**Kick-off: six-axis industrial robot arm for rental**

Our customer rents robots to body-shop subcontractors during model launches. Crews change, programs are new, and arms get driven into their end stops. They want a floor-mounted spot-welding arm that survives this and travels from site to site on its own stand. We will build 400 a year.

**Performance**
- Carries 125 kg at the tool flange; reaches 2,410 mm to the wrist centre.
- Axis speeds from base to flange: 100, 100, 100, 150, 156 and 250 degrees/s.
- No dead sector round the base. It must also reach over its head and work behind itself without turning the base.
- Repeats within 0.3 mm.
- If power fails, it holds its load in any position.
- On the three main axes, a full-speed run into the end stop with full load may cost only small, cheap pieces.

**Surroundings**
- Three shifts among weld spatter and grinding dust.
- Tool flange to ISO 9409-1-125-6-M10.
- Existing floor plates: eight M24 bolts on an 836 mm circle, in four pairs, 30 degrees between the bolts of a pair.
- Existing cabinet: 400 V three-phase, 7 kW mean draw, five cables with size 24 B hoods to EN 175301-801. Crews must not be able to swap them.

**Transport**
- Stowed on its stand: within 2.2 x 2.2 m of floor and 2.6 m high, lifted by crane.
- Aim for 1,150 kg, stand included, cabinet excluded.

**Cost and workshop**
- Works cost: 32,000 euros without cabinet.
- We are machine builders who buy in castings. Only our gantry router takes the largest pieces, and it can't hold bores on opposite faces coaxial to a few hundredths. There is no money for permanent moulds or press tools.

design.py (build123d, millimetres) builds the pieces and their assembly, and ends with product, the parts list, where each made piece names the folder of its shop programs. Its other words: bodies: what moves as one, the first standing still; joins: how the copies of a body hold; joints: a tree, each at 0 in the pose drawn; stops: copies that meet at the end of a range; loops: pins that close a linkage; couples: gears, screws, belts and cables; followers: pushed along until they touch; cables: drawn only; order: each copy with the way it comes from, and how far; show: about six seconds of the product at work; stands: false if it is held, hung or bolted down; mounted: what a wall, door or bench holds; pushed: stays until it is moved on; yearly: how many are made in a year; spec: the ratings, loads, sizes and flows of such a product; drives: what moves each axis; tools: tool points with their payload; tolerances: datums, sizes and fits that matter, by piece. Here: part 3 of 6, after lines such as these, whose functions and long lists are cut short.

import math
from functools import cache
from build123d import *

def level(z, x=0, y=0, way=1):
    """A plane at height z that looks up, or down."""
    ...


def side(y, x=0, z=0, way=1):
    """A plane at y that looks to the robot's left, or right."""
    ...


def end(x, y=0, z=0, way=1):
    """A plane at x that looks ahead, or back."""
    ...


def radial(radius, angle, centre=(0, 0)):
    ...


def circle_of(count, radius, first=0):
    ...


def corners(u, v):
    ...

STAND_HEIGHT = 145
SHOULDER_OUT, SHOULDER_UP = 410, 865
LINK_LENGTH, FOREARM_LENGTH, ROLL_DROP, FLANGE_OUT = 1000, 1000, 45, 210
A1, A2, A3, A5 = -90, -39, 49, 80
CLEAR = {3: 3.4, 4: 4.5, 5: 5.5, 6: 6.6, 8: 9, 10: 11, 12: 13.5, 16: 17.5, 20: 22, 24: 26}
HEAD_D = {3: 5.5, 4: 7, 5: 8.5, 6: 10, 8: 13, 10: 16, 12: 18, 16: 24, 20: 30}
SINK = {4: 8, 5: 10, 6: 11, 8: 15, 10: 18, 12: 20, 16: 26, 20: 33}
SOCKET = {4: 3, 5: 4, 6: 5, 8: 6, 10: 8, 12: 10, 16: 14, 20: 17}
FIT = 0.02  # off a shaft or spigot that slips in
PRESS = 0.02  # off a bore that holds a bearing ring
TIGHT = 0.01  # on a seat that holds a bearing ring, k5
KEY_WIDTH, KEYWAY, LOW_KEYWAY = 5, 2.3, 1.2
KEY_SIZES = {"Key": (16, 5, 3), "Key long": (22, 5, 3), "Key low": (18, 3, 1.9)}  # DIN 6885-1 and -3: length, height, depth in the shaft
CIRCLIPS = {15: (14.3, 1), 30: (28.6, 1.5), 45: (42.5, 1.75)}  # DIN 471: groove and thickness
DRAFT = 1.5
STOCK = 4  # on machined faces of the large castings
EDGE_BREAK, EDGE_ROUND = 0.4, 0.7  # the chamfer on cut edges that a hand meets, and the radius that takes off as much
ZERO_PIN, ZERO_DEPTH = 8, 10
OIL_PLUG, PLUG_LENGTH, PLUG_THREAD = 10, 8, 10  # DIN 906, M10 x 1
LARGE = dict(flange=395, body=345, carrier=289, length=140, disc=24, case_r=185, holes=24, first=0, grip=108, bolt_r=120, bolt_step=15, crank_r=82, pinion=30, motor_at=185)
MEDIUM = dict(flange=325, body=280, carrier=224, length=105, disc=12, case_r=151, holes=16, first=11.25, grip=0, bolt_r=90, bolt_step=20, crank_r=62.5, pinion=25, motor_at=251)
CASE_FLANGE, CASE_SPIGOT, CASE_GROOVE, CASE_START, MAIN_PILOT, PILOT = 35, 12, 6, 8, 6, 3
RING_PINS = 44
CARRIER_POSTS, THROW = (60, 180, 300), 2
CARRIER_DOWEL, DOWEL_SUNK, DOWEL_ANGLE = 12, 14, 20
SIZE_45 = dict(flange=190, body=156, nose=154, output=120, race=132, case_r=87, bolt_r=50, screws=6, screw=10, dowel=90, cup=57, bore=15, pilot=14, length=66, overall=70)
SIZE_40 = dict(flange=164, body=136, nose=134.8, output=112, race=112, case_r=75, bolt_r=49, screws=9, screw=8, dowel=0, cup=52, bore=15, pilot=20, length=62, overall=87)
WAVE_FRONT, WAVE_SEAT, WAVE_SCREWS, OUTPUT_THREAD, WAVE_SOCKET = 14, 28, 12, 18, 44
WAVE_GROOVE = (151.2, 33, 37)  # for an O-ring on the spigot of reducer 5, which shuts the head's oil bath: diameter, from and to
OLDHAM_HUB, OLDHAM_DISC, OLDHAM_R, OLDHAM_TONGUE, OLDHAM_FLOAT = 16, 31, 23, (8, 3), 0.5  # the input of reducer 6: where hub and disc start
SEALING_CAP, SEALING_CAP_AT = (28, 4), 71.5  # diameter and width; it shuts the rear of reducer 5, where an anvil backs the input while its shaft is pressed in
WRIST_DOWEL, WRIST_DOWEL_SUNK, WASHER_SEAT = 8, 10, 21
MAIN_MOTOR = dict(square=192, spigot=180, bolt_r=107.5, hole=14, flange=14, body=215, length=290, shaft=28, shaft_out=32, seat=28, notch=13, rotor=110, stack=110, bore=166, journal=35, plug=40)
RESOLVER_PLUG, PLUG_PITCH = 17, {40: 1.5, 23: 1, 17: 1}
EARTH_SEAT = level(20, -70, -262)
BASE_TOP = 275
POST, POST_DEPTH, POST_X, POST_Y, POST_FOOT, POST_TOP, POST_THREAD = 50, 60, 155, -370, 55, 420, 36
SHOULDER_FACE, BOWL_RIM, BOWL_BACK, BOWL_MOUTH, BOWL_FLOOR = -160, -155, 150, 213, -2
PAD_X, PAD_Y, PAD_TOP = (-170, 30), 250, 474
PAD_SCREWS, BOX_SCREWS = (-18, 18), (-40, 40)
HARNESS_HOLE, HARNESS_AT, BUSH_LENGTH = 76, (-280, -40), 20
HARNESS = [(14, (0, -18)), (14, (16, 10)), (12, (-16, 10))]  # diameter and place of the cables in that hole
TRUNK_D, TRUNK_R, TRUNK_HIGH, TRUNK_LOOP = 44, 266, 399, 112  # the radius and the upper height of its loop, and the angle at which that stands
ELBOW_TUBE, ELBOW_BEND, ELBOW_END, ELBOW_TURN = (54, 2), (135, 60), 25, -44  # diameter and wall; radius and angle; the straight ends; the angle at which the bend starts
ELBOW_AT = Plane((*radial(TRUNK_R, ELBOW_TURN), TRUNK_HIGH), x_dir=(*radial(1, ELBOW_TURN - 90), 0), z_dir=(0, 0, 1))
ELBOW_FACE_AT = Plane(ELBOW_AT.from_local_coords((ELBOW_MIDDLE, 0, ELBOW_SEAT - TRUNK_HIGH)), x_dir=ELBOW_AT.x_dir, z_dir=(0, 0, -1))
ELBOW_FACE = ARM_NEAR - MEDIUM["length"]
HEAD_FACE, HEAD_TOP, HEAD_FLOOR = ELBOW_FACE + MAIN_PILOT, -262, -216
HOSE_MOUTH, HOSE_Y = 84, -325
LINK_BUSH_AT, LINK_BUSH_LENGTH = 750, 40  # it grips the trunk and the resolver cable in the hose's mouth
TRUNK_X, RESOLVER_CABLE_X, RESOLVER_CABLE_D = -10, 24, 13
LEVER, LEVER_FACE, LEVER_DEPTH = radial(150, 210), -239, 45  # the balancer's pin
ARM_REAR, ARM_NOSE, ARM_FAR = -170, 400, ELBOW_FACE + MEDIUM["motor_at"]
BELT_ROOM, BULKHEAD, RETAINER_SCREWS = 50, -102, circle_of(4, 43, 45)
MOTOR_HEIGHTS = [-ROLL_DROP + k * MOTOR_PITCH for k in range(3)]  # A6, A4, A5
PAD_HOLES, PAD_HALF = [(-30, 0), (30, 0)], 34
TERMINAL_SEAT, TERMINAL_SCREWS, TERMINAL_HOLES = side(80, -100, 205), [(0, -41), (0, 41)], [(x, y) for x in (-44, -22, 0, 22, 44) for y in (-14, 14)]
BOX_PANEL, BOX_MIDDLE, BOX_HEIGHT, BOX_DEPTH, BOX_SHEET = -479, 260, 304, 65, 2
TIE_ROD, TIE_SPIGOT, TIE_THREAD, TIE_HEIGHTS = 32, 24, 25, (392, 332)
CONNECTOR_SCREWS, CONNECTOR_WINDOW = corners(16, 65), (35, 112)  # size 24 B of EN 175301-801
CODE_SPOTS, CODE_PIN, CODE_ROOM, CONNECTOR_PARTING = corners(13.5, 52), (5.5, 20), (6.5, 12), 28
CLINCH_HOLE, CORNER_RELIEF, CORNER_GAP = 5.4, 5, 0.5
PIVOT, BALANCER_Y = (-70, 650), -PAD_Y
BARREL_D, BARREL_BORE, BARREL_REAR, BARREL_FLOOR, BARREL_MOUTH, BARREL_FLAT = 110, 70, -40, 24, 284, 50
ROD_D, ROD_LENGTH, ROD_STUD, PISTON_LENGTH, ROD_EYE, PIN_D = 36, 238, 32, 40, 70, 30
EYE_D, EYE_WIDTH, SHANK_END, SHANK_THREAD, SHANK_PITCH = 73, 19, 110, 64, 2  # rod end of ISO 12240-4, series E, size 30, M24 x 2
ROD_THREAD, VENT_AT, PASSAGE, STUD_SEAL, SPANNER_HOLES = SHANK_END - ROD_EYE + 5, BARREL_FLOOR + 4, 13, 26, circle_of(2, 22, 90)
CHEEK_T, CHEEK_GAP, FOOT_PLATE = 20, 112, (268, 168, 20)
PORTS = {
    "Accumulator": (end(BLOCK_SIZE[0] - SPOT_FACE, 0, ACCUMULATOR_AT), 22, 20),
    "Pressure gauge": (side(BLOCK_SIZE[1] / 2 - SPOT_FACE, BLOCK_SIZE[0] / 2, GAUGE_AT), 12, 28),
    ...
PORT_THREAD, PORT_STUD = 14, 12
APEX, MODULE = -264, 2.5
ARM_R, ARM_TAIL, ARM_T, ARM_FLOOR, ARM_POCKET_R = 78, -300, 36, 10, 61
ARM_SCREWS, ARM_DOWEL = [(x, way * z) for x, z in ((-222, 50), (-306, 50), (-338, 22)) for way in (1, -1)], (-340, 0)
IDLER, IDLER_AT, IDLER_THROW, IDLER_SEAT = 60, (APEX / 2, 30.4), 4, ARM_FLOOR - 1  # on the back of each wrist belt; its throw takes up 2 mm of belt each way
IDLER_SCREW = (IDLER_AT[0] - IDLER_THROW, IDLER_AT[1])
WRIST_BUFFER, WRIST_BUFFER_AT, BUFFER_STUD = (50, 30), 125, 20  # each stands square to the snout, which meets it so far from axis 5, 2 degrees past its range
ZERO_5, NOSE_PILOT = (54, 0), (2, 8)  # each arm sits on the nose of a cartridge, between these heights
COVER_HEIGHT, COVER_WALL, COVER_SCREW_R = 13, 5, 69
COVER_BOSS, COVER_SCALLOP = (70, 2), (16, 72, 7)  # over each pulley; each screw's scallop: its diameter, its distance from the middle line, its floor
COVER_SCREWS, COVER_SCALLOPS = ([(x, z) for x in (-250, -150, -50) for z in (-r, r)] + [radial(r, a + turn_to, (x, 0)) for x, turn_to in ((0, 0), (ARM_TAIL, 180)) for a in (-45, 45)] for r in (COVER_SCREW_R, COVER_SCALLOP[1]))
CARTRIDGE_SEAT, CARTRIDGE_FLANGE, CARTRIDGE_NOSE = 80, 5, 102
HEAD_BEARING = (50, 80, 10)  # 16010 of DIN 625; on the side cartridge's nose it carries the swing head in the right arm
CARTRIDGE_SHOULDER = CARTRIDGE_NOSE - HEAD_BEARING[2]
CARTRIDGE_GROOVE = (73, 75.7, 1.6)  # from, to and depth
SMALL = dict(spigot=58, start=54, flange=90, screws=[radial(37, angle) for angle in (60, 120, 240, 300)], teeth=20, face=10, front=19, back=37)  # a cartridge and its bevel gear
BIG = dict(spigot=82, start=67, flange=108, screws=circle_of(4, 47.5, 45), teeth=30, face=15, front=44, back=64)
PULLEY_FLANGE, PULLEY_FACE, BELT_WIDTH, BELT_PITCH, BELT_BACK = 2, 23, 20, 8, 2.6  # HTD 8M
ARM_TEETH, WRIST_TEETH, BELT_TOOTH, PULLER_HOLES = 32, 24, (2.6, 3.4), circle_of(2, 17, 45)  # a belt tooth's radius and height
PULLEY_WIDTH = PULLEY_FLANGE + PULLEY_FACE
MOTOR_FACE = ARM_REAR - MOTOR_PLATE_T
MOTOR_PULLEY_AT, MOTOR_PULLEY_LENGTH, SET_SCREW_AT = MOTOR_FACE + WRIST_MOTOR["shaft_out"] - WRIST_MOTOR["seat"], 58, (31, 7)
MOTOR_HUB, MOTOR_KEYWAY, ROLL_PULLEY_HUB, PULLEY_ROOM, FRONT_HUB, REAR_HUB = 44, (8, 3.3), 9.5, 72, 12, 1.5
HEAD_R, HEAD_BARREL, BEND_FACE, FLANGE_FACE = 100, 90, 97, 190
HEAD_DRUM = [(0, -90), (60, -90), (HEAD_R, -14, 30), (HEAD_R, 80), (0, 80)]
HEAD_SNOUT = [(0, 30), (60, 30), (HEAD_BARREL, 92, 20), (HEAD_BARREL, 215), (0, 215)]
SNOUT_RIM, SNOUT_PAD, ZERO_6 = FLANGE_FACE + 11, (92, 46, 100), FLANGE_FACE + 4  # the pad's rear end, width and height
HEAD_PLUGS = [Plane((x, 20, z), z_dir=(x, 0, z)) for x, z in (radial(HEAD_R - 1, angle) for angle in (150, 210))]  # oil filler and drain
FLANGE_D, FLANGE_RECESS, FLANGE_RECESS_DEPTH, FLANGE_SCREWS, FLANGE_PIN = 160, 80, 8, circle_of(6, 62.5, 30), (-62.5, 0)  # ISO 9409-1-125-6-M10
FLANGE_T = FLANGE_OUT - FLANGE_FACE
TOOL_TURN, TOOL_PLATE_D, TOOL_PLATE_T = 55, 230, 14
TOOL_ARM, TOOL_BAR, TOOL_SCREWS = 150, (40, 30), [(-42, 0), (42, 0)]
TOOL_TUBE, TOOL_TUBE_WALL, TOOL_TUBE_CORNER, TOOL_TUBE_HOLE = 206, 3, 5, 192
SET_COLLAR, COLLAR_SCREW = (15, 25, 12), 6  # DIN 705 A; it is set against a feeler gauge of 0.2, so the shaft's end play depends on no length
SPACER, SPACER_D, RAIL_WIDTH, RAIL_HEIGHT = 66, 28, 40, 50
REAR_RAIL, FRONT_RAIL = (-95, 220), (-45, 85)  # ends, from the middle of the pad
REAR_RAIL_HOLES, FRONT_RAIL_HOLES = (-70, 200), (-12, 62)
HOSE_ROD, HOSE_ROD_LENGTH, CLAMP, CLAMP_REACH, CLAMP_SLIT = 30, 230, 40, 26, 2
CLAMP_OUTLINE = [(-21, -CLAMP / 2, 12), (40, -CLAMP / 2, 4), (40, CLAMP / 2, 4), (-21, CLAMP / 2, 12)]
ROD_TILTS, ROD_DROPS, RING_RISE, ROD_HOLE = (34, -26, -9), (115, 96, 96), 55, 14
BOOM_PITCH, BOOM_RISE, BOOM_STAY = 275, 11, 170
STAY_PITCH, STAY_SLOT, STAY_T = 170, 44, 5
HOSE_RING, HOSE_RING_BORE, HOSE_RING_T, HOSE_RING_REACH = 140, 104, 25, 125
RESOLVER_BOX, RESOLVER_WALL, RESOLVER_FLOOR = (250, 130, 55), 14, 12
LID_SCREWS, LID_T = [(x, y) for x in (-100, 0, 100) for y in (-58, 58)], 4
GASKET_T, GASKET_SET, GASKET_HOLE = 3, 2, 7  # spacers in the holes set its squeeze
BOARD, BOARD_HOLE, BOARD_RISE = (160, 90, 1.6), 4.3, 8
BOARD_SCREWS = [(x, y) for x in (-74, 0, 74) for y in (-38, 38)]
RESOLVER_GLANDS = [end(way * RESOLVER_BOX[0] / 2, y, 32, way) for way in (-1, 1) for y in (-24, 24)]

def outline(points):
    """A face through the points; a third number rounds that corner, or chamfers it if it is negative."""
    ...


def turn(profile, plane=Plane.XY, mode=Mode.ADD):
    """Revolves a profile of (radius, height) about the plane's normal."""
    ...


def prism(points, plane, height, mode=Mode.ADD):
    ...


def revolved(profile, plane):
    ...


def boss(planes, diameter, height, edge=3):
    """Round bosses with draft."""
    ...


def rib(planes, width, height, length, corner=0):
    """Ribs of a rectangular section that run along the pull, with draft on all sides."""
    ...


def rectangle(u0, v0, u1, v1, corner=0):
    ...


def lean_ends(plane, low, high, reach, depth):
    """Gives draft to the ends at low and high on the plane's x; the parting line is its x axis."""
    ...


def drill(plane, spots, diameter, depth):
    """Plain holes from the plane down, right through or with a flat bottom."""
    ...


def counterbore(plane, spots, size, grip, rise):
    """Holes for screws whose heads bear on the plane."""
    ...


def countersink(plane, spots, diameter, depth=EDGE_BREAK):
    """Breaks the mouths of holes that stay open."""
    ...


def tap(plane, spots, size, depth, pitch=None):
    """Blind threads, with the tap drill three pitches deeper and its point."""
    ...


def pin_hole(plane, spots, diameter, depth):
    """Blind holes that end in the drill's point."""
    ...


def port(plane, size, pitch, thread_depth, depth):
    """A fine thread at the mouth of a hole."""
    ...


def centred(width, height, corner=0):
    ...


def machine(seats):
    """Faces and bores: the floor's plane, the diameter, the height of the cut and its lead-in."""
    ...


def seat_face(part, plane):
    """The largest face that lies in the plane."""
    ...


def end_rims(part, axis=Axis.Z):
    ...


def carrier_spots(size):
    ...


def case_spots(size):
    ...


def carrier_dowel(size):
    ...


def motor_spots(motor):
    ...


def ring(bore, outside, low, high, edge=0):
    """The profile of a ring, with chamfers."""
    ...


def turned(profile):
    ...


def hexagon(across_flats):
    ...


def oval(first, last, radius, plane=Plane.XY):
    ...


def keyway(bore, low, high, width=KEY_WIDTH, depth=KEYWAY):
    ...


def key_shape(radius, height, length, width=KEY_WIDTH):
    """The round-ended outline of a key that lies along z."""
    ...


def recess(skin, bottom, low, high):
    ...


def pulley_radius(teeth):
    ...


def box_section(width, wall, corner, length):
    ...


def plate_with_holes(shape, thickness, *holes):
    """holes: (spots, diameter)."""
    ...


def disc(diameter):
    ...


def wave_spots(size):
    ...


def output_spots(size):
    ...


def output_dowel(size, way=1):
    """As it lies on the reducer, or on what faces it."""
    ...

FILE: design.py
@cache
def fork_arm_casting():
    """One casting for both arms; z = 0 is the face toward the gear case."""
    with BuildPart() as casting:
        extrude(oval(ARM_TAIL, 0, ARM_R + 1, level(-2)), ARM_T + 4, taper=DRAFT)
        extrude(oval(ARM_TAIL, 0, ARM_POCKET_R, level(ARM_FLOOR)), ARM_T, taper=-DRAFT, mode=Mode.SUBTRACT)
        fillet(casting.edges().filter_by_position(Axis.Z, ARM_FLOOR - 1, ARM_FLOOR + 1).filter_by(Plane.XY), 2)
    return casting.part


ARM_INNER_SEATS = {"pilot on the cartridge": (level(ARM_FLOOR + 0.3, APEX, way=-1), 50 + 2 * FIT, ARM_FLOOR + 0.3, 0), "room for the cartridge": (level(NOSE_PILOT[0], APEX, way=-1), 56, NOSE_PILOT[0], 0)}
ARM_OUTER_SEATS = {"seat of the idler": (level(IDLER_SEAT, *IDLER_SCREW), IDLER + 2 * IDLER_THROW + 4, ARM_T - IDLER_SEAT, 0), "room for the rear pulley": (level(NOSE_PILOT[1], APEX), PULLEY_ROOM, 3, 0)}


def fork_arm():
    with BuildPart() as arm:
        add(fork_arm_casting())
        prism(rectangle(-400, -100, 100, 100), Plane.XY, ARM_T, Mode.INTERSECT)
        chamfer(end_rims(arm), EDGE_BREAK)
        drill(level(ARM_FLOOR), [ARM_DOWEL], 8, ARM_FLOOR)
        counterbore(level(ARM_FLOOR - 1), ARM_SCREWS, 10, ARM_FLOOR, 3)
        tap(level(ARM_T), COVER_SCREWS, 5, 12)
        machine(ARM_INNER_SEATS)
        machine(ARM_OUTER_SEATS)
        drill(level(IDLER_SEAT), [IDLER_SCREW], 6, IDLER_SEAT)
    return arm.part


LEFT_ARM_SEATS = {"pilot of reducer 5": (level(PILOT, way=-1), SIZE_45["output"] + 2 * FIT, PILOT, 0.8), "room for the pulley": (level(1), PULLEY_ROOM, ARM_FLOOR, 0)}
RIGHT_ARM_SEATS = {"seat of the bearing": (level(ARM_FLOOR + 1, way=-1), HEAD_BEARING[1] - PRESS, ARM_FLOOR + 1, 0.6)}


@cache
def make_left_arm():
    with BuildPart() as arm:
        add(fork_arm())
        machine(LEFT_ARM_SEATS)
        drill(level(ARM_FLOOR + 3), output_spots(SIZE_45), WASHER_SEAT, 4)
        drill(level(ARM_FLOOR), output_spots(SIZE_45), CLEAR[10], ARM_FLOOR)
        drill(level(ARM_FLOOR), output_dowel(SIZE_45, -1), WRIST_DOWEL, ARM_FLOOR)
    return arm.part


@cache
def make_right_arm():
    with BuildPart() as arm:
        add(fork_arm())
        machine(RIGHT_ARM_SEATS)
        drill(level(ARM_FLOOR), [ZERO_5], ZERO_PIN, ARM_FLOOR)
    return arm.part


@cache
def belt_cover_room():
    with BuildPart() as room:
        extrude(oval(ARM_TAIL, 0, ARM_POCKET_R, level(-2)), COVER_HEIGHT - COVER_WALL + 2, taper=10)
        fillet(room.faces().sort_by(Axis.Z)[-1].edges(), 3)
    return room.part


@cache
def belt_cover_casting():
    with BuildPart() as casting:
        extrude(oval(ARM_TAIL, 0, ARM_R, level(-2)), COVER_HEIGHT + 2, taper=4)
        fillet(casting.faces().sort_by(Axis.Z)[-1].edges(), 4)
        boss([level(COVER_HEIGHT - 2, x) for x in (0, APEX)], COVER_BOSS[0], COVER_BOSS[1] + 2, 1.5)
        add(belt_cover_room(), mode=Mode.SUBTRACT)
    return casting.part


@cache
def make_belt_cover():
    with BuildPart() as cover:
        add(belt_cover_casting())
        split(bisect_by=Plane.XY)
        chamfer(seat_face(cover, Plane.XY).outer_wire().edges(), EDGE_BREAK)
        drill(level(COVER_HEIGHT), COVER_SCALLOPS, COVER_SCALLOP[0], COVER_HEIGHT - COVER_SCALLOP[2])
        chamfer(cover.edges(Select.NEW), EDGE_BREAK)
        drill(level(COVER_HEIGHT), COVER_SCREWS, CLEAR[5], COVER_HEIGHT)
    return cover.part


def cartridge_groove(size):
    return size["spigot"] - 2 * CARTRIDGE_GROOVE[2], *CARTRIDGE_GROOVE[:2]


def cartridge(size):
    """It carries a cross shaft in two bearings 6202, with an oil seal between them; their outer rings slip in against its shoulders. Shims under its flange set the mesh of its bevel gear; they aren't drawn."""
    start, spigot, top, seat = size["start"], size["spigot"] / 2 - FIT, CARTRIDGE_SEAT + CARTRIDGE_FLANGE, 35 / 2
    with BuildPart() as piece:
        turn([(seat, start, -0.5), (spigot, start, -1), *recess(spigot, *cartridge_groove(size)), (spigot, CARTRIDGE_SEAT), (size["flange"] / 2, CARTRIDGE_SEAT), (size["flange"] / 2, top, -0.5), (27, top), (27, CARTRIDGE_SHOULDER), (25 + TIGHT / 2, CARTRIDGE_SHOULDER),
              (25 + TIGHT / 2, CARTRIDGE_NOSE, -0.5), (seat, CARTRIDGE_NOSE, -0.5), (seat, CARTRIDGE_NOSE - 11), (15, CARTRIDGE_NOSE - 11), (15, start + 11), (seat, start + 11)])
        drill(level(top), size["screws"], CLEAR[6], CARTRIDGE_FLANGE)
    return piece.part


@cache
def make_small_cartridge():
    return cartridge(SMALL)


@cache
def make_large_cartridge():
    return cartridge(BIG)


BEND_SEAT, FLANGE_SEAT = BEND_FACE - WAVE_SEAT, FLANGE_FACE - WAVE_SEAT
HEAD_SEATS = {
    "seat of reducer 5": (side(BEND_SEAT), 2 * HEAD_R + 4, 30, 0),
    "pilot of reducer 5": (side(BEND_SEAT - SIZE_45["pilot"] - 2), SIZE_45["body"] + 2 * FIT, SIZE_45["pilot"] + 2, 1.5),
    "seat of the side cartridge": (side(-CARTRIDGE_SEAT, way=-1), 140, 20, 0),
    "bore of the side cartridge": (side(-48, way=-1), SMALL["spigot"], CARTRIDGE_SEAT - 48, 1),
    "rim": (end(SNOUT_RIM), 220, 10, 0),
    "seat of reducer 6": (end(FLANGE_SEAT), SIZE_40["flange"] + 2, SNOUT_RIM - FLANGE_SEAT, EDGE_BREAK),
    "pilot of reducer 6": (end(FLANGE_SEAT - 30), SIZE_40["body"] + 2 * FIT, 30, 1),
    "seat of the front cartridge": (end(CARTRIDGE_SEAT), SMALL["flange"] + 2, 10, 0),
    "bore of the front cartridge": (end(48), SMALL["spigot"], CARTRIDGE_SEAT - 48, 1),
}


@cache
def swing_head_outside():
    with BuildPart() as body:
        turn(HEAD_DRUM, side(0))
        lean_ends(end(-110), -CARTRIDGE_SEAT - STOCK, BEND_SEAT + STOCK, 110, 220)
        turn(HEAD_SNOUT, end(0))
        rear, width, top = SNOUT_PAD
        rib(level(top - 40, rear + 64), 130, width + 2, 40, 6)
        lean_ends(side(110, way=-1), -110, SNOUT_RIM + STOCK, 110, 220)
    return body.part


@cache
def swing_head_core():
    """The room for the bevel gears and both reducers, with a print at each of three mouths."""
    with BuildPart() as core:
        turn([(0, -130), (25, -130), (25, -56), (44, -56, 6), (58, -20, 20), (58, 26), (73.5, 35, 3), (74, 130), (0, 130)], side(0))
        turn([(0, 30), (25, 30), (25, CARTRIDGE_SEAT + 3), (47, CARTRIDGE_SEAT + 3, 3), (49, 100), (64, 124), (64, FLANGE_SEAT + 3), (79, FLANGE_SEAT + 3, 3), (79, 255), (0, 255)], end(0))
    return core.part


@cache
def swing_head_casting():
    with BuildPart() as casting:
        add(swing_head_outside())
        add(swing_head_core(), mode=Mode.SUBTRACT)
    return casting.part


@cache
def make_swing_head():
    with BuildPart() as head:
        add(swing_head_casting())
        machine(HEAD_SEATS)
        chamfer(seat_face(head, end(SNOUT_RIM)).outer_wire().edges(), EDGE_BREAK)
        chamfer(seat_face(head, side(BEND_SEAT)).outer_wire().edges().sort_by(SortBy.LENGTH)[-1], EDGE_BREAK)
        tap(side(BEND_SEAT), wave_spots(SIZE_45), 8, 18)
        tap(end(FLANGE_SEAT), wave_spots(SIZE_40), 8, 18)
        pin_hole(side(-CARTRIDGE_SEAT, way=-1), [ZERO_5], ZERO_PIN, ZERO_DEPTH)
        drill(level(SNOUT_PAD[2]), [(ZERO_6, 0)], ZERO_PIN, 22)
        for plane in HEAD_PLUGS:
            port(plane, OIL_PLUG, 1, PLUG_THREAD, 44)
        tap([side(-CARTRIDGE_SEAT, way=-1), end(CARTRIDGE_SEAT)], SMALL["screws"], 6, 16)
    return head.part


FLANGE_ZERO = Plane((*radial(FLANGE_D / 2, 90 - TOOL_TURN), ZERO_6 - FLANGE_FACE), z_dir=(*radial(1, 90 - TOOL_TURN), 0))


@cache
def make_tool_flange():
    pilot = SIZE_40["output"] / 2 + FIT
    with BuildPart() as flange:
        turn([(0, 0), (pilot, 0), (pilot, -PILOT, -0.6), (FLANGE_D / 2, -PILOT, -1), (FLANGE_D / 2, FLANGE_T, -1), (FLANGE_RECESS / 2, FLANGE_T, -1), (FLANGE_RECESS / 2, FLANGE_T - FLANGE_RECESS_DEPTH), (0, FLANGE_T - FLANGE_RECESS_DEPTH)])
        counterbore(level(FLANGE_T - 9), output_spots(SIZE_40), 8, FLANGE_T - 9, 9)
        drill(level(FLANGE_T), FLANGE_SCREWS, 10, FLANGE_T + PILOT)
        drill(level(FLANGE_T), [FLANGE_PIN], 10, 11)
        pin_hole(FLANGE_ZERO, [(0, 0)], ZERO_PIN, 7)
    return flange.part


@cache
def make_tool_plate():
    return plate_with_holes(disc(TOOL_PLATE_D), TOOL_PLATE_T, (FLANGE_SCREWS, CLEAR[10]), (TOOL_SCREWS + [FLANGE_PIN], 10))


@cache
def make_tool_arm():
    width, height = TOOL_BAR
    with BuildPart() as arm:
        prism(corners(TOOL_ARM / 2, width / 2), Plane.XY, height)
        counterbore(level(height - 11), TOOL_SCREWS, 10, height, 11)
    return arm.part


@cache
def make_tool_tube():
    with BuildPart() as tube:
        add(box_section(TOOL_BAR[0], TOOL_TUBE_WALL, TOOL_TUBE_CORNER, TOOL_TUBE))
        drill(side(TOOL_BAR[0] / 2, 0, TOOL_TUBE_HOLE), [(0, 0)], CLEAR[10], TOOL_BAR[0])
    return tube.part


# Hose brackets


@cache
def make_rail_spacer():
    return turned([(CLEAR[10] / 2, 0), (SPACER_D / 2, 0, -0.5), (SPACER_D / 2, SPACER, -0.5), (CLEAR[10] / 2, SPACER)])


def rail(ends, cross_holes):
    with BuildPart() as bar:
        prism(rectangle(ends[0], -RAIL_WIDTH / 2, ends[1], RAIL_WIDTH / 2), Plane.XY, RAIL_HEIGHT)
        chamfer(end_rims(bar, Axis.X), EDGE_BREAK)
        counterbore(level(RAIL_HEIGHT - 11), PAD_HOLES, 10, RAIL_HEIGHT, 11)
        countersink(level(RAIL_HEIGHT), PAD_HOLES, SINK[10])
        tap(side(-RAIL_WIDTH / 2, 0, RAIL_HEIGHT / 2, -1), [(x, 0) for x in cross_holes], 10, 24)
    return bar.part


@cache
def make_rear_rail():
    with BuildPart() as bar:
        add(rail(REAR_RAIL, REAR_RAIL_HOLES))
        drill(side(-RAIL_WIDTH / 2, 0, RAIL_HEIGHT / 2, -1), [(0, 0)], CLEAR[10], RAIL_WIDTH)
        countersink([side(way * RAIL_WIDTH / 2, 0, RAIL_HEIGHT / 2, way) for way in (1, -1)], [(0, 0)], CLEAR[10])
    return bar.part


@cache
def make_front_rail():
    return rail(FRONT_RAIL, FRONT_RAIL_HOLES)


@cache
def make_rod_clamp():
    """One screw draws the slit shut and fixes the clamp's tilt."""
    half = CLAMP / 2
    with BuildPart() as clamp:
        with BuildSketch(level(-half)):
            add(outline(CLAMP_OUTLINE))
            Circle(HOSE_ROD / 2, mode=Mode.SUBTRACT)
            Rectangle(60, CLAMP_SLIT, align=(Align.MIN, Align.CENTER), mode=Mode.SUBTRACT)
        extrude(amount=CLAMP)
        drill(side(half), [(CLAMP_REACH, 0)], CLEAR[10], CLAMP)
    return clamp.part


@cache
def make_hose_rod():
    with BuildPart() as rod:
        turn(ring(0, HOSE_ROD, 0, HOSE_ROD_LENGTH, 1.5))
        drill(side(HOSE_ROD / 2, 0, ROD_HOLE), [(0, 0)], 10, HOSE_ROD)
    return rod.part


@cache
def make_hose_ring():
    """The dress hose slides through it; the origin is its screw."""
    with BuildPart() as holder:
        with BuildSketch():
            with Locations((HOSE_RING_REACH, 0)):
                Circle(HOSE_RING / 2)
                with PolarLocations(HOSE_RING / 2, 3, -80, 240):
                    Circle(11)
            add(oval(0, HOSE_RING_REACH - 40, 22))
            fillet(vertices().filter_by(lambda corner: corner.X > 30), 8)
            with Locations((HOSE_RING_REACH, 0)):
                Circle(HOSE_RING_BORE / 2, mode=Mode.SUBTRACT)
            Circle(10 / 2, mode=Mode.SUBTRACT)
        extrude(amount=HOSE_RING_T)
    return holder.part


@cache
def make_boom():
    with BuildPart() as boom:
        prism(rectangle(-20, -CLAMP / 2, BOOM_PITCH + 20, CLAMP / 2), Plane.XY, CLAMP)
        chamfer(end_rims(boom, Axis.X), EDGE_BREAK)
        drill(level(CLAMP), [(0, 0)], CLEAR[10], CLAMP)
        drill(level(CLAMP), [(BOOM_PITCH, 0), (BOOM_STAY, 0)], 10, CLAMP)
    return boom.part


@cache
def make_stay():
    with BuildPart() as stay:
        with BuildSketch():
            add(oval(0, STAY_PITCH + STAY_SLOT / 2, 11))
            Circle(CLEAR[10] / 2, mode=Mode.SUBTRACT)
            add(oval(STAY_PITCH - STAY_SLOT / 2, STAY_PITCH + STAY_SLOT / 2, CLEAR[10] / 2), mode=Mode.SUBTRACT)
        extrude(amount=STAY_T)
    return stay.part


# Resolver box


def box_outline(inset=0):
    length, width, _ = RESOLVER_BOX
    return rectangle(inset - length / 2, inset - width / 2, length / 2 - inset, width / 2 - inset, 10 if inset else 14)


BOX_FEET = [(x - PIVOT[0], y) for x in PAD_X for y in BOX_SCREWS]


@cache
def make_resolver_box():
    height = RESOLVER_BOX[2]
    with BuildPart() as box:
        prism(box_outline(), Plane.XY, height)
        prism(box_outline(RESOLVER_WALL), level(RESOLVER_FLOOR), height, Mode.SUBTRACT)
        tap(level(RESOLVER_FLOOR), BOARD_SCREWS, 4, 7.5)
        tap(level(height), LID_SCREWS, 4, 12)
        drill(level(RESOLVER_FLOOR), BOX_FEET, CLEAR[6], RESOLVER_FLOOR)
        drill(RESOLVER_GLANDS, [(0, 0)], 20, RESOLVER_WALL)
    return box.part


@cache
def make_resolver_lid():
    return plate_with_holes(outline(box_outline()), LID_T, (LID_SCREWS, CLEAR[4]))


@cache
def make_lid_gasket():
    return plate_with_holes(outline(box_outline()).cut(outline(box_outline(RESOLVER_WALL))), GASKET_T, (LID_SCREWS, GASKET_HOLE))


@cache
def make_resolver_board():
    length, width, thickness = BOARD
    return plate_with_holes(outline(corners(length / 2, width / 2)), thickness, (BOARD_SCREWS, BOARD_HOLE))


# Standard parts


@cache
def screw(size, length, button=False):
    """ISO 4762, or ISO 7380."""
    radius, height = (0.875 * size, 0.55 * size) if button else (HEAD_D[size] / 2, size)
    top = [(radius, 0.15 * height), (0.9 * radius, 0.4 * height), (0.4 * radius, height)] if button else [(radius, height, -size / 10)]
    with BuildPart() as piece:
        turn([(0, -length), (size / 2, -length, -0.6), (size / 2, 0), (radius, 0), *top, (0, height)])
        prism(hexagon(0.6 * size if button else SOCKET[size]), level(height), -0.55 * height, Mode.SUBTRACT)
    return piece.part


@cache
def set_screw(length):
    with BuildPart() as piece:
        turn([(0, -length), (3, -length, -0.6), (3, 0), (0, 0)])
        prism(hexagon(3), Plane.XY, -min(3.9, length / 2), Mode.SUBTRACT)
    return piece.part


COLLAR_THREAD = end(-SET_COLLAR[0] / 2, 0, SET_COLLAR[2] / 2, -1)


@cache
def set_collar():
    bore, outside, width = SET_COLLAR
    with BuildPart() as piece:
        turn(ring(bore + FIT, outside, 0, width, 0.3))
        drill(COLLAR_THREAD.offset(COLLAR_SCREW), [(0, 0)], 6, COLLAR_SCREW + 2)
    return piece.part


@cache
def floor_bolt():
    with BuildPart() as bolt:
        turn([(0, -55), (12, -55, -0.6), (12, 0), (0, 0)])
        prism(hexagon(36), Plane.XY, 15)
    return bolt.part


@cache
def plain_ring(bore, outside, width, edge=0):
    """A washer, bush, needle cup, sleeve or dowel."""
    return turned(ring(bore, outside, 0, width, edge))


@cache
def diamond_pin(diameter, length):
    """The shank, below z = 0, is pressed in. The head bears across y only, so it clocks what a pilot or a round dowel centres"""
    waist, tip, edge = 0.375 * diameter, 0.7 * diameter, diameter / 10
    with BuildPart() as pin:
        turn([(0, 0), ((diameter - FIT) / 2, 0), ((diameter - FIT) / 2, length, -edge), (0, length)])
        prism([(waist, 0), (0, tip), (-waist, 0), (0, -tip)], Plane.XY, length, Mode.INTERSECT)
        turn(ring(0, diameter + PRESS, -length, 0, edge))
    return pin.part


@cache
def lip_seal(shaft, outside, low, high):
    """Its lip is drawn free, smaller than the shaft."""
    lip, middle = shaft / 2 - 0.08 * (outside - shaft), (low + high) / 2
    return turned([(shaft / 2 + 0.5, low), (outside / 2, low, -0.4), (outside / 2, high, -0.4), (shaft / 2 + 0.5, high), (lip, middle + 1), (lip, middle - 1)])


@cache
def sealing_cap():
    """A rubber-covered steel cup."""
    radius, width = SEALING_CAP[0] / 2, SEALING_CAP[1]
    return turned([(radius - 1.5, 0), (radius, 0, -0.4), (radius, width, -0.4), (0, width), (0, width - 1.5), (radius - 1.5, width - 1.5)])


@cache
def o_ring(bore, cord):
    with BuildPart() as piece:
        Torus((bore + cord) / 2, cord / 2)
    return piece.part


@cache
def bearing(bore, outside, width):
    """The inner ring of a ball bearing, and the outer ring with its balls and seals."""
    parting, depth = bore + 0.32 * (outside - bore), 0.06 * (outside - bore)
    inner, outer = ring(bore, parting, 0, width, 0.6), ring(parting + 0.2, outside, 0, width, 0.3)
    track = lambda radius: [(radius, width / 2 - depth), (radius - depth, width / 2), (radius, width / 2 + depth)]
    return turned([*inner[:2], *track(parting / 2), *inner[2:]]), turned([*outer, *track(parting / 2 + 0.1)[::-1]])


@cache
def key(kind):
    length, height, _ = KEY_SIZES[kind]
    with BuildPart() as piece:
        extrude(key_shape(0, 0, length), height)
    return piece.part


@cache
def split_ring(bore, outside, width, gap):
    """A circlip or a guide ring."""
    with BuildPart() as piece:
        with BuildSketch():
            Circle(outside / 2)
            Circle(bore / 2, mode=Mode.SUBTRACT)
            Rectangle(outside, gap, align=(Align.MAX, Align.CENTER), mode=Mode.SUBTRACT)
        extrude(amount=width)
    return piece.part


def circlip(shaft):
    bottom, thickness = CIRCLIPS[shaft]
    return split_ring(bottom, bottom + 3.2 + shaft / 7.5, thickness, shaft / 6)


@cache
def toothed_cone(teeth, face):
    """The teeth of a mitre gear with its apex at the origin and a gap on +x; the root's radius and height at heel and toe."""
    slope, cone = math.sqrt(0.5), teeth * MODULE * math.sqrt(0.5)
    involute = lambda angle: math.tan(angle) - angle
    pressure, flank, share, step = math.radians(20), [], 1 - face / cone, 360 / teeth
    for height in (-1.25, -0.3, 0.35, 1):
        radius = cone + height * MODULE
        angle = (math.pi * MODULE / 4 - 0.1) / cone + involute(pressure) - involute(math.acos(min(cone * math.cos(pressure) / radius, 1)))
        flank.append((-radius * math.sin(angle), radius * math.cos(angle) - cone))
    tooth = [Vector((cone + v) * slope, u, (cone - v) * slope) for u, v in flank + [(-u, v) for u, v in flank[::-1]]]
    heels = [[point.rotate(Axis.Z, step * (k + 0.5)) for point in tooth] for k in range(teeth)]
    rim = [point for heel in heels for point in heel]
    ends = heels + [[point for heel in heels for point in (heel[0], heel[-1])]]
    sides = [[a, b, b * share, a * share] for a, b in zip(rim, rim[1:] + rim[:1])]
    faces = [Face(Wire.make_polygon(points)) for points in sides + ends + [[point * share for point in points] for points in ends]]
    return Solid(Shell(faces)).fix(), (tooth[0].X, tooth[0].Z), (tooth[0].X * share, tooth[0].Z * share)


@cache
def bevel_gear(teeth, face, front, back, bore):
    cone, heel, toe = toothed_cone(teeth, face)
    hub = bore / 2 + 4 if bore > 15 else 0.7 * teeth
    with BuildPart() as gear:
        add(cone, clean=False)
        add(revolved([(0, heel[1]), (heel[0] - 1, heel[1]), (heel[0] - 5, max(heel[1], front) + 5), (hub, max(heel[1], front) + 5), (hub, back), (0, back)], Plane.XY), clean=False)
        dish = [(0, 0), (toe[0] - 2, 0), (toe[0] - 2, front)] if front > toe[1] else [(0, 0), (bore / 2, 0)]
        room = revolved([*dish, (bore / 2, max(front, 1)), (bore / 2, back), (0, back)], Plane.XY) + Solid.make_box(bore / 2 + (LOW_KEYWAY if bore > 15 else KEYWAY), KEY_WIDTH, back, Plane((0, -KEY_WIDTH / 2, 0)))
        add(room, mode=Mode.SUBTRACT, clean=False)
    return gear.part


def mitre(size, bore=15):
    return bevel_gear(size["teeth"], size["face"], size["front"], size["back"], bore)


@cache
def belt(teeth, centres, idler=False):
    """From a pulley at the origin to a like one on +x; the teeth are drawn on the free strands, and an idler presses one of these in."""
    rim, middle, roller = pulley_radius(teeth), Vector(centres / 2, IDLER_AT[1]), IDLER / 2 + 0.03
    fall = math.degrees(math.atan2(middle.Y, middle.X) + math.acos((rim + BELT_BACK + roller) / middle.length)) - 90 if idler else 0
    run = math.sqrt(middle.length**2 - (rim + BELT_BACK + roller) ** 2) if idler else centres / 2
    upper = lambda along, out: tuple(Vector(along, rim + out).rotate(Axis.Z, fall))[:2]
    mirrored = lambda points: [(centres - x, y) for x, y in points[::-1]]
    tooth, height = BELT_TOOTH
    half = [upper(along, tooth - height) for along in range(32, int(run) - 2, BELT_PITCH)]
    lower = [(x, height - tooth - rim) for x in range(32, centres - 26, BELT_PITCH)]

    def loop(out):
        first, last, wrap = upper(0, out), upper(run, out), rim + out
        dip = [Edge.make_three_point_arc(last, (middle.X, middle.Y - roller - BELT_BACK + out), *mirrored([last]))] if idler else []
        return Face(Wire([Edge.make_three_point_arc((0, -wrap), (-wrap, 0), first), Edge.make_line(first, last), *dip, Edge.make_line(*mirrored([first, last])),
                          Edge.make_three_point_arc(*mirrored([first]), (centres + wrap, 0), (centres, -wrap)), Edge.make_line((centres, -wrap), (0, -wrap))]))

    with BuildPart() as band:
        with BuildSketch():
            add(loop(BELT_BACK))
            add(loop(0), mode=Mode.SUBTRACT)
            with Locations(half + mirrored(half) + lower):
                Circle(tooth)
        extrude(amount=BELT_WIDTH / 2, both=True)
    return band.part


@cache
def idler():
    """The eccentric hub, which is turned about its screw to tension the belt, and the roller."""
    race = lambda gap: [(11 + gap, 8 - gap), (13 + gap, 8 - gap), (13 + gap, 16 + gap), (11 + gap, 16 + gap)]
    with BuildPart() as hub:
        turn([(0, 0), (11, 0), *race(0), (11, 22), (0, 22)])
        drill(level(22), [(-IDLER_THROW, 0)], CLEAR[6], 22)
    return hub.part, turned([(11.05, 2), (17, 2), (17, 10), (IDLER / 2 - 3, 10), (IDLER / 2 - 3, 2), (IDLER / 2, 2, -0.4), (IDLER / 2, 23, -0.4), (IDLER / 2 - 3, 23), (IDLER / 2 - 3, 14), (17, 14), (17, 23), (11.05, 23), *race(0.05)[::-1]])


@cache
def buffer():
    diameter, height = WRIST_BUFFER
    return turned([(0, -BUFFER_STUD), (5, -BUFFER_STUD, -0.6), (5, 0), (diameter / 2, 0), (diameter / 2, height, 3), (0, height)])

@cache
def oil_plug():
    with BuildPart() as piece:
        turn([(0, -PLUG_LENGTH), (OIL_PLUG / 2, -PLUG_LENGTH, -0.5), (OIL_PLUG / 2, 0), (0, 0)])
        prism(hexagon(5), Plane.XY, -4, Mode.SUBTRACT)
    return piece.part


@cache
def standoff():
    with BuildPart() as piece:
        prism(hexagon(10), Plane.XY, BOX_DEPTH)
        turn([(0, -10), (3, -10, -0.5), (3, 0), (0, 0)])
        drill(level(BOX_DEPTH), [(0, 0)], 6, 14)
    return piece.part


@cache
def clinch_nut():
    return turned([(2, -0.9), (CLINCH_HOLE / 2, -0.9), (CLINCH_HOLE / 2, 0), (3.95, 0), (3.95, 2), (2, 2)])


@cache
def cable_lug():
    with BuildPart() as lug:
        turn(ring(0, 16, 0, 1.5))
        prism([(0, 0), (12, 0), (18, 5), (18, 9), (11, 1.5), (0, 1.5)], Plane.XZ.offset(-3), 6)
        turn([(0, 16), (4.5, 16), (4.5, 34), (3.5, 34), (3.5, 20), (0, 20)], end(0, 0, 8))
        drill(level(1.5), [(0, 0)], 8.4, 1.5)
    return lug.part


@cache
def cable_bush():
    """It is drawn free, larger than its hole, and grips its cables."""
    return plate_with_holes(disc(HARNESS_HOLE + 2), BUSH_LENGTH, *(([spot], diameter) for diameter, spot in HARNESS))


@cache
def link_bush():
    """It is drawn free, larger than the hose's mouth, and carries the cables that hang in the link."""
    return plate_with_holes(disc(HOSE_MOUTH + 3), LINK_BUSH_LENGTH, ([(TRUNK_X, 0)], TRUNK_D), ([(RESOLVER_CABLE_X, 0)], RESOLVER_CABLE_D))


@cache
def trunk_bush():
    """It is drawn free, larger than the elbow's bore."""
    return turned(ring(TRUNK_D, ELBOW_TUBE[0] - 2 * ELBOW_TUBE[1] + 1, 0, BUSH_LENGTH))


@cache
def cable_gland(size):
    bore, length, high = 0.36 * size, 0.2 * size + 5, min(size, 44)
    with BuildPart() as gland:
        turn([(bore, -length), (size / 2, -length, -0.6), (size / 2, 0), (0.58 * size, 0), (0.58 * size, high + 6, 0.15 * size), (bore, high + 6)])
        for low, top in ((0, 4), (0.45 * high, 0.9 * high)):
            prism(hexagon(1.2 * size), level(low), top - low)
        drill(level(size), [(0, 0)], 2 * bore, 2 * size)
    return gland.part


@cache
def lock_nut(size, across_flats, height=5):
    return plate_with_holes(outline(hexagon(across_flats)), height, ([(0, 0)], size))


@cache
def connector_socket():
    with BuildPart() as socket:
        prism(rectangle(-21.5, -70, 21.5, 70, 4), Plane.XY, 4)
        prism(rectangle(-21.5, -60, 21.5, 60, 4), level(4), CONNECTOR_PARTING - 4)
        prism(rectangle(-17, -55, 17, 55, 2), Plane.XY, -16)
        add([Solid.make_box(5, 16, 30, Plane((x, y, 12))) for x in (-26.5, 21.5) for y in (-44, 28)])  # locking levers
        drill(level(4), CONNECTOR_SCREWS, CLEAR[4], 4)
        drill(level(CONNECTOR_PARTING), CODE_SPOTS, *CODE_ROOM)
    return socket.part


@cache
def connector_hood():
    with BuildPart() as hood:
        prism([(-60, CONNECTOR_PARTING), (60, CONNECTOR_PARTING), (60, 104, 10), (-30, 104, 8), (-60, 78, 4)], end(-21.4), 42.8)
        turn([(8, -56), (16, -56), (16, -84, 4), (8, -84)], side(0, z=56))
        drill(level(CONNECTOR_PARTING, way=-1), CODE_SPOTS, *CODE_ROOM)
    return hood.part


@cache
def terminal_box():
    with BuildPart() as box:
        prism(rectangle(-60, -32, 60, 32, 6), Plane.XY, 70)
        prism(rectangle(-12, -49, 12, 49, 6), Plane.XY, 4)
        turn(ring(0, 58, 0, 24, 2), end(60, 0, 36))
        prism(rectangle(-57, -29, 57, 29, 4), level(3), 64, Mode.SUBTRACT)
        drill(end(84, 0, 36), [(0, 0)], 46, 30)
        drill(level(70), TERMINAL_HOLES, 15, 4)
        drill(level(4), TERMINAL_SCREWS, CLEAR[6], 4)
    return box.part


@cache
def plug(size):
    bore, skin = 4.2 if size == RESOLVER_PLUG else 7.2, size / 2 + 2.5
    return turned([(size / 2, 0), (skin, 0), (skin, 20), (skin - 1.5, 21), (skin - 1.5, 44), (bore + 3, 54), (bore, 54), (bore, 12), (size / 2, 12)])


@cache
def rod_end():
    """The eye with its shank, and the ball."""
    half = EYE_WIDTH / 2
    with BuildPart() as eye:
        turn([(0, -SHANK_END), (12, -SHANK_END, -1), (12, -40), (8, -32), (0, -32)])
        turn([(18.75, -half), (EYE_D / 2, -half, 2), (EYE_D / 2, half, 2), (18.75, half), (23, 0, 18)], side(0))
    with BuildPart() as ball:
        turn([(PIN_D / 2, -11), (18, -11), (22.93, 0, 18), (18, 11), (PIN_D / 2, 11)], side(0))
    return eye.part, ball.part


@cache
def accumulator():
    with BuildPart() as vessel:
        turn([(5, -PORT_STUD), (11, -PORT_STUD), (11, 0), (22, 0), (22, 26), (90, 40, 74), (90, 200, 80), (14, 204), (14, 222, 2), (0, 222), (0, 196), (83, 193, 73), (83, 46, 68), (5, 32)])
        prism(hexagon(46), level(4), 18)
        drill(level(34), [(0, 0)], PASSAGE, 34 + PORT_STUD)
    return vessel.part


@cache
def pressure_gauge():
    with BuildPart() as gauge:
        turn([(0, -PORT_STUD), (6, -PORT_STUD), (6, 0), (7, 0), (7, 18), (31.5, 18, 3), (31.5, 48, 1), (28, 48), (28, 46), (0, 46)])
        prism(hexagon(19), Plane.XY, 12)
    return gauge.part


@cache
def screw_in(size, stud, across_flats, diameter, height):
    """The outside of a small valve or filter."""
    with BuildPart() as fitting:
        turn([(0, -stud), (size / 2, -stud, -0.6), (size / 2, 0), (diameter / 2, 0), (diameter / 2, height, 1.5), (0, height)])
        prism(hexagon(across_flats), Plane.XY, min(8, height / 2))
    return fitting.part


# Servomotor


def motor_section(motor, grooves):
    """A square with a notch at each screw, and cooling grooves."""
    half, notch = motor["square"] / 2 - 2, motor["bolt_r"] * math.sqrt(0.5) - motor["notch"]
    flank = [point for y in (-0.6, -0.2, 0.2, 0.6) for point in ((half, y * notch - 2), (half - 4, y * notch - 2), (half - 4, y * notch + 2), (half, y * notch + 2))] if grooves else []
    quarter = [(half, -notch, 4), *flank, (half, notch, 4), (notch, notch, motor["notch"] - 1)]
    return [(x * cos - y * sin, x * sin + y * cos, *corner) for cos, sin in ((1, 0), (0, 1), (-1, 0), (0, -1)) for x, y, *corner in quarter]


def motor_sockets(motor):
    """The thread and the plane of the power socket and of the resolver's, which differ so that the plugs can't be swapped."""
    return [(size, end(motor["square"] / 2 + 6, y, motor["length"] - 28)) for size, y in ((motor["plug"], -20), (RESOLVER_PLUG, 20))]


def servomotor(motor):
    body, length, bore, journal, rotor = motor["body"], motor["length"], motor["bore"] / 2, motor["journal"] / 2, motor["rotor"] / 2
    race, low = journal + 16, (body + 8 - motor["stack"]) / 2
    high, half, slot = low + motor["stack"], motor["square"] / 2, rotor / 4.5
    with BuildPart() as housing:
        prism(rectangle(-half, -half, half, half, half / 6), Plane.XY, motor["flange"])
        prism(motor_section(motor, True), level(motor["flange"]), body - motor["flange"])
        turn(ring(0, motor["spigot"] - FIT, -4, 0))
        turn([(0, -4), (journal + 8, -4), (journal + 8, 10), (race, 10), (race, 30), (bore, 30), (bore, body - 22), (race, body - 22), (race, body - 4), (journal + 8, body - 4), (journal + 8, body), (0, body)], mode=Mode.SUBTRACT)
        drill(level(motor["flange"]), motor_spots(motor), motor["hole"], motor["flange"])
    with BuildPart() as cap:
        prism(motor_section(motor, False), level(body), length - body)
        chamfer(cap.faces().sort_by(Axis.Z)[-1].edges(), 3)
        turn(rectangle(0, body, bore, length - 5), mode=Mode.SUBTRACT)
        add([revolved([(0, -9), (size / 2 + 2.5, -9), (size / 2 + 2.5, 0), (size / 2, 0), (size / 2, 12), (0, 12)], plane) for size, plane in motor_sockets(motor)])
    with BuildSketch() as slots:
        with PolarLocations((rotor + bore) / 2 - 2, 12):
            Rectangle((bore - rotor) * 0.55, slot)
    with BuildPart() as stator:
        turn(rectangle(rotor + 0.8, low, bore, high))
        extrude(slots.sketch.moved(Pos(0, 0, low)), motor["stack"], mode=Mode.SUBTRACT)
    with BuildPart() as windings:
        extrude(slots.sketch.moved(Pos(0, 0, low)), motor["stack"])
        for z in (low - 18, high):
            turn(rectangle(rotor + 1.5, z, bore - 4, z + 18, 1))
    return {
        "housing": housing.part, "cap": cap.part, "stator": stator.part, "windings": windings.part,
        "bearing": turned(ring(2 * journal + 0.06, 2 * race, 0, 16, 0.5)),
        "seal": lip_seal(2 * journal, 2 * journal + 16, -2, 6),
        "brake": turned([(journal + 1, body), (bore - 4, body), (bore - 4, body + 34), (journal + 1, body + 34), (journal + 1, body + 28.3), (bore - 11, body + 28.3), (bore - 11, body + 23.7), (journal + 1, body + 23.7)]),
        "resolver": turned([(14.5, body + 38), (22, body + 38), (22, body + 34), (26, body + 34), (26, body + 54), (14.5, body + 54)]),
    }


def motor_rotor(motor, hollow=False):
    """With its magnets, brake disc, resolver rotor and key."""
    body, journal, rotor, shaft, tip = motor["body"], motor["journal"] / 2, motor["rotor"] / 2, motor["shaft"] / 2, -motor["shaft_out"]
    low, disc_r, shoulder = (body + 8 - motor["stack"]) / 2, motor["bore"] / 2 - 12, motor["seat"] + tip
    nose = [(0, 31), (7.5, 31), (7.5, -3, -0.5), (journal, -3)] if hollow else [(0, tip), (shaft, tip, -0.6), (shaft, shoulder), (journal, shoulder)]
    with BuildPart() as piece:
        turn([*nose, (journal, 26.05), (journal + 4, 26.05), (journal + 4, low), (rotor, low), (rotor, low + motor["stack"]), (journal + 4, low + motor["stack"]), (journal + 4, body - 20.05), (journal, body - 20.05),
              (journal, body + 24), (disc_r, body + 24), (disc_r, body + 28), (14, body + 28), (14, body + 54), (0, body + 54)])
        if hollow:
            keyway(15, -3, 28)
        else:
            extrude(key_shape(shaft - 4, tip + motor["seat"] / 2, motor["seat"] - 6, 8), 7)
            drill(level(tip, way=-1), [(0, 0)], 8, 19)
    return piece.part


# Reducers


def cycloidal_reducer(size):
    """Its case, and what turns with the carrier; the carrier's screws go through the two larger ones and into the medium one."""
    length, hub, skin, crank_r, thick = size["length"], size["carrier"] / 2, (size["body"] - FIT) / 2, size["crank_r"], size["disc"]
    discs_end, races, cranks = 41 + 2 * thick, (28, 53 + 2 * thick), circle_of(3, crank_r)
    rear, pin_r = length - 13, hub + 11

    def posts(width):
        with BuildSketch() as sketch:
            for angle in CARRIER_POSTS:
                SlotArc(Edge.make_three_point_arc(*(radial(size["bolt_r"], angle + step * size["bolt_step"]) for step in (-1, 0, 1))), width)
        return sketch.sketch

    with BuildPart() as case:
        turn([(hub + 16, CASE_START), (skin, CASE_START, -1), (skin, length - CASE_FLANGE), (size["flange"] / 2, length - CASE_FLANGE), (size["flange"] / 2, length), (skin, length), *recess(skin, 2 * skin - 4.8, length + CASE_GROOVE - 2, length + CASE_GROOVE + 2),
              (skin, length + CASE_SPIGOT, -1), (hub + 8, length + CASE_SPIGOT), (hub + 8, races[1] + 10), (hub + 16, races[1] + 10)])
        drill(level(length), case_spots(size), 12 if size["grip"] else CLEAR[12], CASE_FLANGE)
    with BuildPart() as pins:
        with BuildSketch(level(races[0] + 10)):
            Circle(hub + 16)
            Circle(pin_r, mode=Mode.SUBTRACT)
            with PolarLocations(pin_r, RING_PINS):
                Circle(4.5)
        extrude(amount=races[1] - races[0] - 20)
    track = lambda z, out: [(hub + out, z - 7), (hub + out - 7, z, 4), (hub + out, z + 7)]
    with BuildPart() as carrier:
        turn([(0, 0), (hub, 0, -1), *track(races[0], 0), (hub, 39), (0, 39)])
        turn([(24, discs_end + 1), (hub, discs_end + 1), *track(races[1], 0), (hub, rear, -1), (24, rear)])
        extrude(posts(28).moved(Pos(0, 0, 39)), discs_end - 38)
        drill(level(rear), cranks, 30, rear - 16)
        drill(level(0, way=-1), [(x, -y) for x, y in carrier_dowel(size)], CARRIER_DOWEL, DOWEL_SUNK + 2)
        if size["grip"]:
            counterbore(level(size["grip"]), carrier_spots(size), 16, size["grip"], 20)
        else:
            drill(level(0, way=-1), carrier_spots(size), 16, 28)
    with BuildPart() as lobed:
        with BuildSketch():
            Circle(pin_r - 4.8 - THROW)
            with PolarLocations(pin_r - 2.5 - THROW, RING_PINS - 1):
                Circle(6, mode=Mode.SUBTRACT)
            with Locations(cranks):
                Circle(23, mode=Mode.SUBTRACT)
            Circle(24, mode=Mode.SUBTRACT)
            add(posts(30 + 2 * THROW), mode=Mode.SUBTRACT)
        extrude(amount=thick)
    with BuildPart() as crank:
        spur = crank_r - size["pinion"] / 2 - 0.3
        turn([(0, 16), (15, 16), (15, rear + 2), (spur, rear + 2), (spur, rear + 16), (0, rear + 16)])
        for z, way in ((40, 1), (41 + thick, -1)):
            turn(ring(0, 46, 0, thick), level(z, way * THROW))
    with BuildPart() as pinion:
        shaft_end = size["motor_at"] - MAIN_MOTOR["shaft_out"]
        top = shaft_end + MAIN_MOTOR["seat"] - 2
        neck = [(20, rear + 50), (14, rear + 56), (14, shaft_end - 9), (20, shaft_end - 3)] * (size is MEDIUM)  # it passes the roll tube
        turn([(4.5, rear + 0.5), (size["pinion"] / 2, rear + 0.5), (size["pinion"] / 2, rear + 20), (20, rear + 22), *neck, (20, top, -1), (14, top, -0.5), (14, shaft_end), (4.5, shaft_end)])
        keyway(MAIN_MOTOR["shaft"], shaft_end, top, *MOTOR_KEYWAY)
    return {
        "case": case.part, "pin ring": pins.part, "carrier": carrier.part, "disc": lobed.part, "crank": crank.part, "input gear": pinion.part,
        "main bearing": turned([(hub + 0.07, -10), (hub + 16, -10), (hub + 16, 10), (hub + 0.07, 10), *track(0, 0.07)[::-1]]),
        "seal": lip_seal(2 * hub, 2 * hub + 32, CASE_START, CASE_START + 9),
    }


def wave_reducer(size, blind=False):
    """A housed unit with a cross-roller output bearing. Its input runs in two bearings; it is hollow, or bored from the output's side only, with a seat for a sealing cap behind it."""
    spigot, hub, nose, skin, bore = (size[word] / 2 for word in ("output", "race", "nose", "body", "bore"))
    cup, length, step, tail = size["cup"], size["length"], [(spigot, 4), (hub, 4)] * (hub > spigot), WAVE_SEAT + size["pilot"]
    sleeve, diamond = bore + 5, lambda half: [(hub + 2 - half, 17), (hub + 2, 17 - half), (hub + 2 + half, 17), (hub + 2, 17 + half)]
    cover, mesh, socket = length - 4, length - 10, WAVE_SOCKET if blind else size["overall"]
    mouth, brim, shoulder = SEALING_CAP[0] / 2, SEALING_CAP_AT + SEALING_CAP[1], min(length + 6, size["overall"])
    rear = [(sleeve + 3.5, brim), (mouth, brim, -0.5), (mouth, shoulder), (sleeve + 4, shoulder)] if blind else [(sleeve + 4, length + 7)]
    with BuildPart() as case:
        turn([(hub + 6, 4), (nose, 4, -1), (nose, WAVE_FRONT), (size["flange"] / 2, WAVE_FRONT), (size["flange"] / 2, WAVE_SEAT), (skin, WAVE_SEAT), *recess(skin, *WAVE_GROOVE) * blind, (skin, tail, -1), (cup + 13, tail),
              (cup + 13, length - 7), (cup - 1, length), (sleeve + 10, length), (sleeve + 6, length + 7), *rear, (sleeve + 4, cover), (cup - 4, cover), (cup + 0.3, mesh + 1), (cup + 0.3, mesh - 16), (cup + 4, mesh - 20),
              (cup + 4, 26), (hub + 2, 23), *diamond(4.5)[:0:-1], (hub + 2, 10), (hub + 6, 10)])
        drill(level(WAVE_SEAT), wave_spots(size), CLEAR[8], WAVE_SEAT - WAVE_FRONT)
    with BuildPart() as output:
        turn([(sleeve + 7, 0), (spigot, 0, -0.6), *step, (hub, 14.43), (hub - 2.57, 17), (hub, 19.57), (hub, 22), (sleeve + 7, 22)])
        drill(level(0, way=-1), output_spots(size), size["screw"], OUTPUT_THREAD)
        if size["dowel"]:
            drill(level(0, way=-1), output_dowel(size, -1), WRIST_DOWEL, 11)
    with BuildPart() as generator:
        turn([(0, 1), (sleeve, 1), (sleeve, 20.05), (sleeve + 2, 20.05), (sleeve + 2, mesh - 13), (cup - 9, mesh - 13), (cup - 9, mesh), (sleeve + 2, mesh), (sleeve + 2, cover - 0.05), (sleeve, cover - 0.05), (sleeve, size["overall"]), (0, size["overall"])])
        drill(level(socket), [(0, 0)], size["bore"], socket)
        keyway(size["bore"], 0, socket, depth=LOW_KEYWAY if bore > 10 else KEYWAY)
    return {
        "circular spline": case.part, "output": output.part, "wave generator": generator.part,
        "flexspline": turned([(sleeve + 7, 22), (cup, 22, 3), (cup, mesh), (cup - 1.2, mesh), (cup - 1.2, 24, 2), (sleeve + 7, 24)]),
        "cross rollers": turned(diamond(4.5)),
        "wave bearing": turned(ring(2 * cup - 18, 2 * cup - 2.6, mesh - 13, mesh, 0.5)),
        "input bearing": turned(ring(2 * sleeve + 0.06, 2 * sleeve + 14, 2, 20, 0.3)),
        "rear bearing": turned(ring(2 * sleeve + 0.06, 2 * sleeve + 8, cover, shoulder, 0.3)),
        "seal": lip_seal(2 * hub, 2 * hub + 12, 4, 10),
    }


def coupled_reducer(size):
    """The unit for mounting on a shaft that has its own bearings: it has seals in place of the input bearings, and an Oldham coupling lets its cam float on the hub."""
    sleeve, mesh, (width, height) = size["bore"] / 2 + 5, size["length"] - 10, OLDHAM_TONGUE
    bore, cam_at = 2 * (sleeve + OLDHAM_FLOAT), mesh - 13
    with BuildPart() as hub:
        turn([(0, OLDHAM_HUB), (sleeve, OLDHAM_HUB), *recess(sleeve, 2 * OLDHAM_R, OLDHAM_DISC - 4, OLDHAM_DISC), *recess(sleeve, bore + 6, mesh, mesh + 2), (sleeve, size["overall"]), (0, size["overall"])])
        prism(centred(2 * OLDHAM_R - 2, width), level(OLDHAM_DISC), height)
        drill(level(size["overall"]), [(0, 0)], size["bore"], size["overall"])
        keyway(size["bore"], 0, size["overall"])
    with BuildPart() as slider:
        turn(ring(bore, 2 * OLDHAM_R, OLDHAM_DISC, cam_at))
        prism(centred(4 * OLDHAM_R, width), level(OLDHAM_DISC), height, Mode.SUBTRACT)
        prism(centred(width, 4 * OLDHAM_R), level(cam_at), -height, Mode.SUBTRACT)
    with BuildPart() as cam:
        turn(ring(0, 2 * size["cup"] - 18, cam_at, mesh))
        prism(centred(width, 2 * OLDHAM_R - 2), level(cam_at), -height)
        drill(level(mesh), [(0, 0)], bore, mesh)
    return wave_reducer(size) | {"hub": hub.part, "coupling disc": slider.part, "wave generator": cam.part,
                                 "input seal": lip_seal(2 * sleeve, 2 * sleeve + 14, OLDHAM_HUB, 22), "rear seal": lip_seal(2 * sleeve, 2 * sleeve + 8, size["length"] - 2, size["length"] + 4)}


# Where everything sits


def on(frame, plane):
    return frame * plane.location


def spread(frame, plane, spots):
    return [frame * plane.location * Pos(*spot) for spot in spots]


def clocking(frame, size, angle):
    """The place of a diamond pin on a reducer's bolt circle, with its relief toward the axis."""
    return frame * Rot(0, 0, angle) * Pos(size["bolt_r"], 0)


def up(frame, z):
    return frame * Pos(0, 0, z)


FLOOR, FLIP = Location(), Rot(180, 0, 0)
BASE = Pos(0, 0, STAND_HEIGHT)
LINK = BASE * Pos(SHOULDER_OUT, 0, SHOULDER_UP) * Rot(0, A2, 0)
ARM = LINK * Pos(0, 0, LINK_LENGTH) * Rot(0, A3, 0)
WRIST = ARM * Pos(FOREARM_LENGTH, 0, -ROLL_DROP)
HEAD = WRIST * Rot(0, A5, 0)
FLANGE = on(HEAD, end(FLANGE_FACE)) * Rot(0, 0, TOOL_TURN)

PANEL = on(BASE, side(BOX_PANEL, way=-1))
BACK = on(BASE, side(BOX_PANEL + BOX_DEPTH + GASKET_SET, 0, BOX_MIDDLE))
POSTS = [BASE * Pos(way * POST_X, POST_Y, POST_FOOT) * Rot(0, 0, 90 - 90 * way) for way in (1, -1)]
TIE_RODS = [on(BASE, end(0, POST_Y, z)) for z in TIE_HEIGHTS]
ELBOW, ELBOW_FOOT = on(BASE, ELBOW_AT), on(BASE, ELBOW_FACE_AT)
EARTH = on(BASE, EARTH_SEAT) * Rot(0, 0, -90)
CAP = on(LINK, side(HEAD_TOP, z=LINK_LENGTH, way=-1))

CASE_1 = CARRIER_1 = on(BASE, level(BASE_TOP))
CASE_2, CARRIER_2 = on(BASE, side(SHOULDER_FACE, SHOULDER_OUT, SHOULDER_UP)), on(LINK, side(SHOULDER_FACE))
CASE_3, CARRIER_3 = on(ARM, side(ELBOW_FACE)), on(LINK, side(ELBOW_FACE, z=LINK_LENGTH))
INPUT_1, INPUT_2, INPUT_3 = (case * Rot(0, 0, 180) for case in (CASE_1, CASE_2, CASE_3))
MOTOR_1, MOTOR_2, MOTOR_3 = up(INPUT_1, LARGE["motor_at"]), up(INPUT_2, LARGE["motor_at"]), up(INPUT_3, MEDIUM["motor_at"])
MOTOR_6, MOTOR_4, MOTOR_5 = (on(ARM, end(MOTOR_FACE, 0, z, -1)) for z in MOTOR_HEIGHTS)

LEVER_PIN = on(LINK, side(LEVER_FACE, *LEVER, -1))
PIVOT_PIN = on(BASE, side(BALANCER_Y, *PIVOT))
KEEPER_AT = up(PIVOT_PIN * FLIP, CHEEK_GAP / 2 + CHEEK_T)
PULL = up(LEVER_PIN, LEVER_FACE - BALANCER_Y).position - PIVOT_PIN.position
BARREL = Plane(PIVOT_PIN.position, x_dir=(-PULL.Z, 0, PULL.X), z_dir=PULL).location
EYE = up(BARREL, PULL.length)
PISTON = up(EYE, -ROD_EYE - ROD_LENGTH)
GLAND = up(BARREL, BARREL_MOUTH)
BLOCK = BARREL * Pos(BARREL_FLAT, 0, 0)
PORT_PLACES = {name: on(BLOCK, plane) for name, (plane, _, _) in PORTS.items()}
BRACKET, RESOLVER = (BASE * Pos(PIVOT[0], y, PAD_TOP) for y in (-PAD_Y, PAD_Y))
TERMINAL = on(ARM, TERMINAL_SEAT)

MOTOR_PLATE, RETAINER, NOSE = on(ARM, end(MOTOR_FACE)), on(ARM, end(BULKHEAD, 0, -ROLL_DROP, -1)), on(ARM, end(ARM_NOSE, 0, -ROLL_DROP))
MOTOR_PULLEYS = [up(motor, MOTOR_FACE - MOTOR_PULLEY_AT - length) for motor, length in ((MOTOR_4, MOTOR_PULLEY_LENGTH), (MOTOR_5, FRONT_HUB + PULLEY_WIDTH + REAR_HUB))]
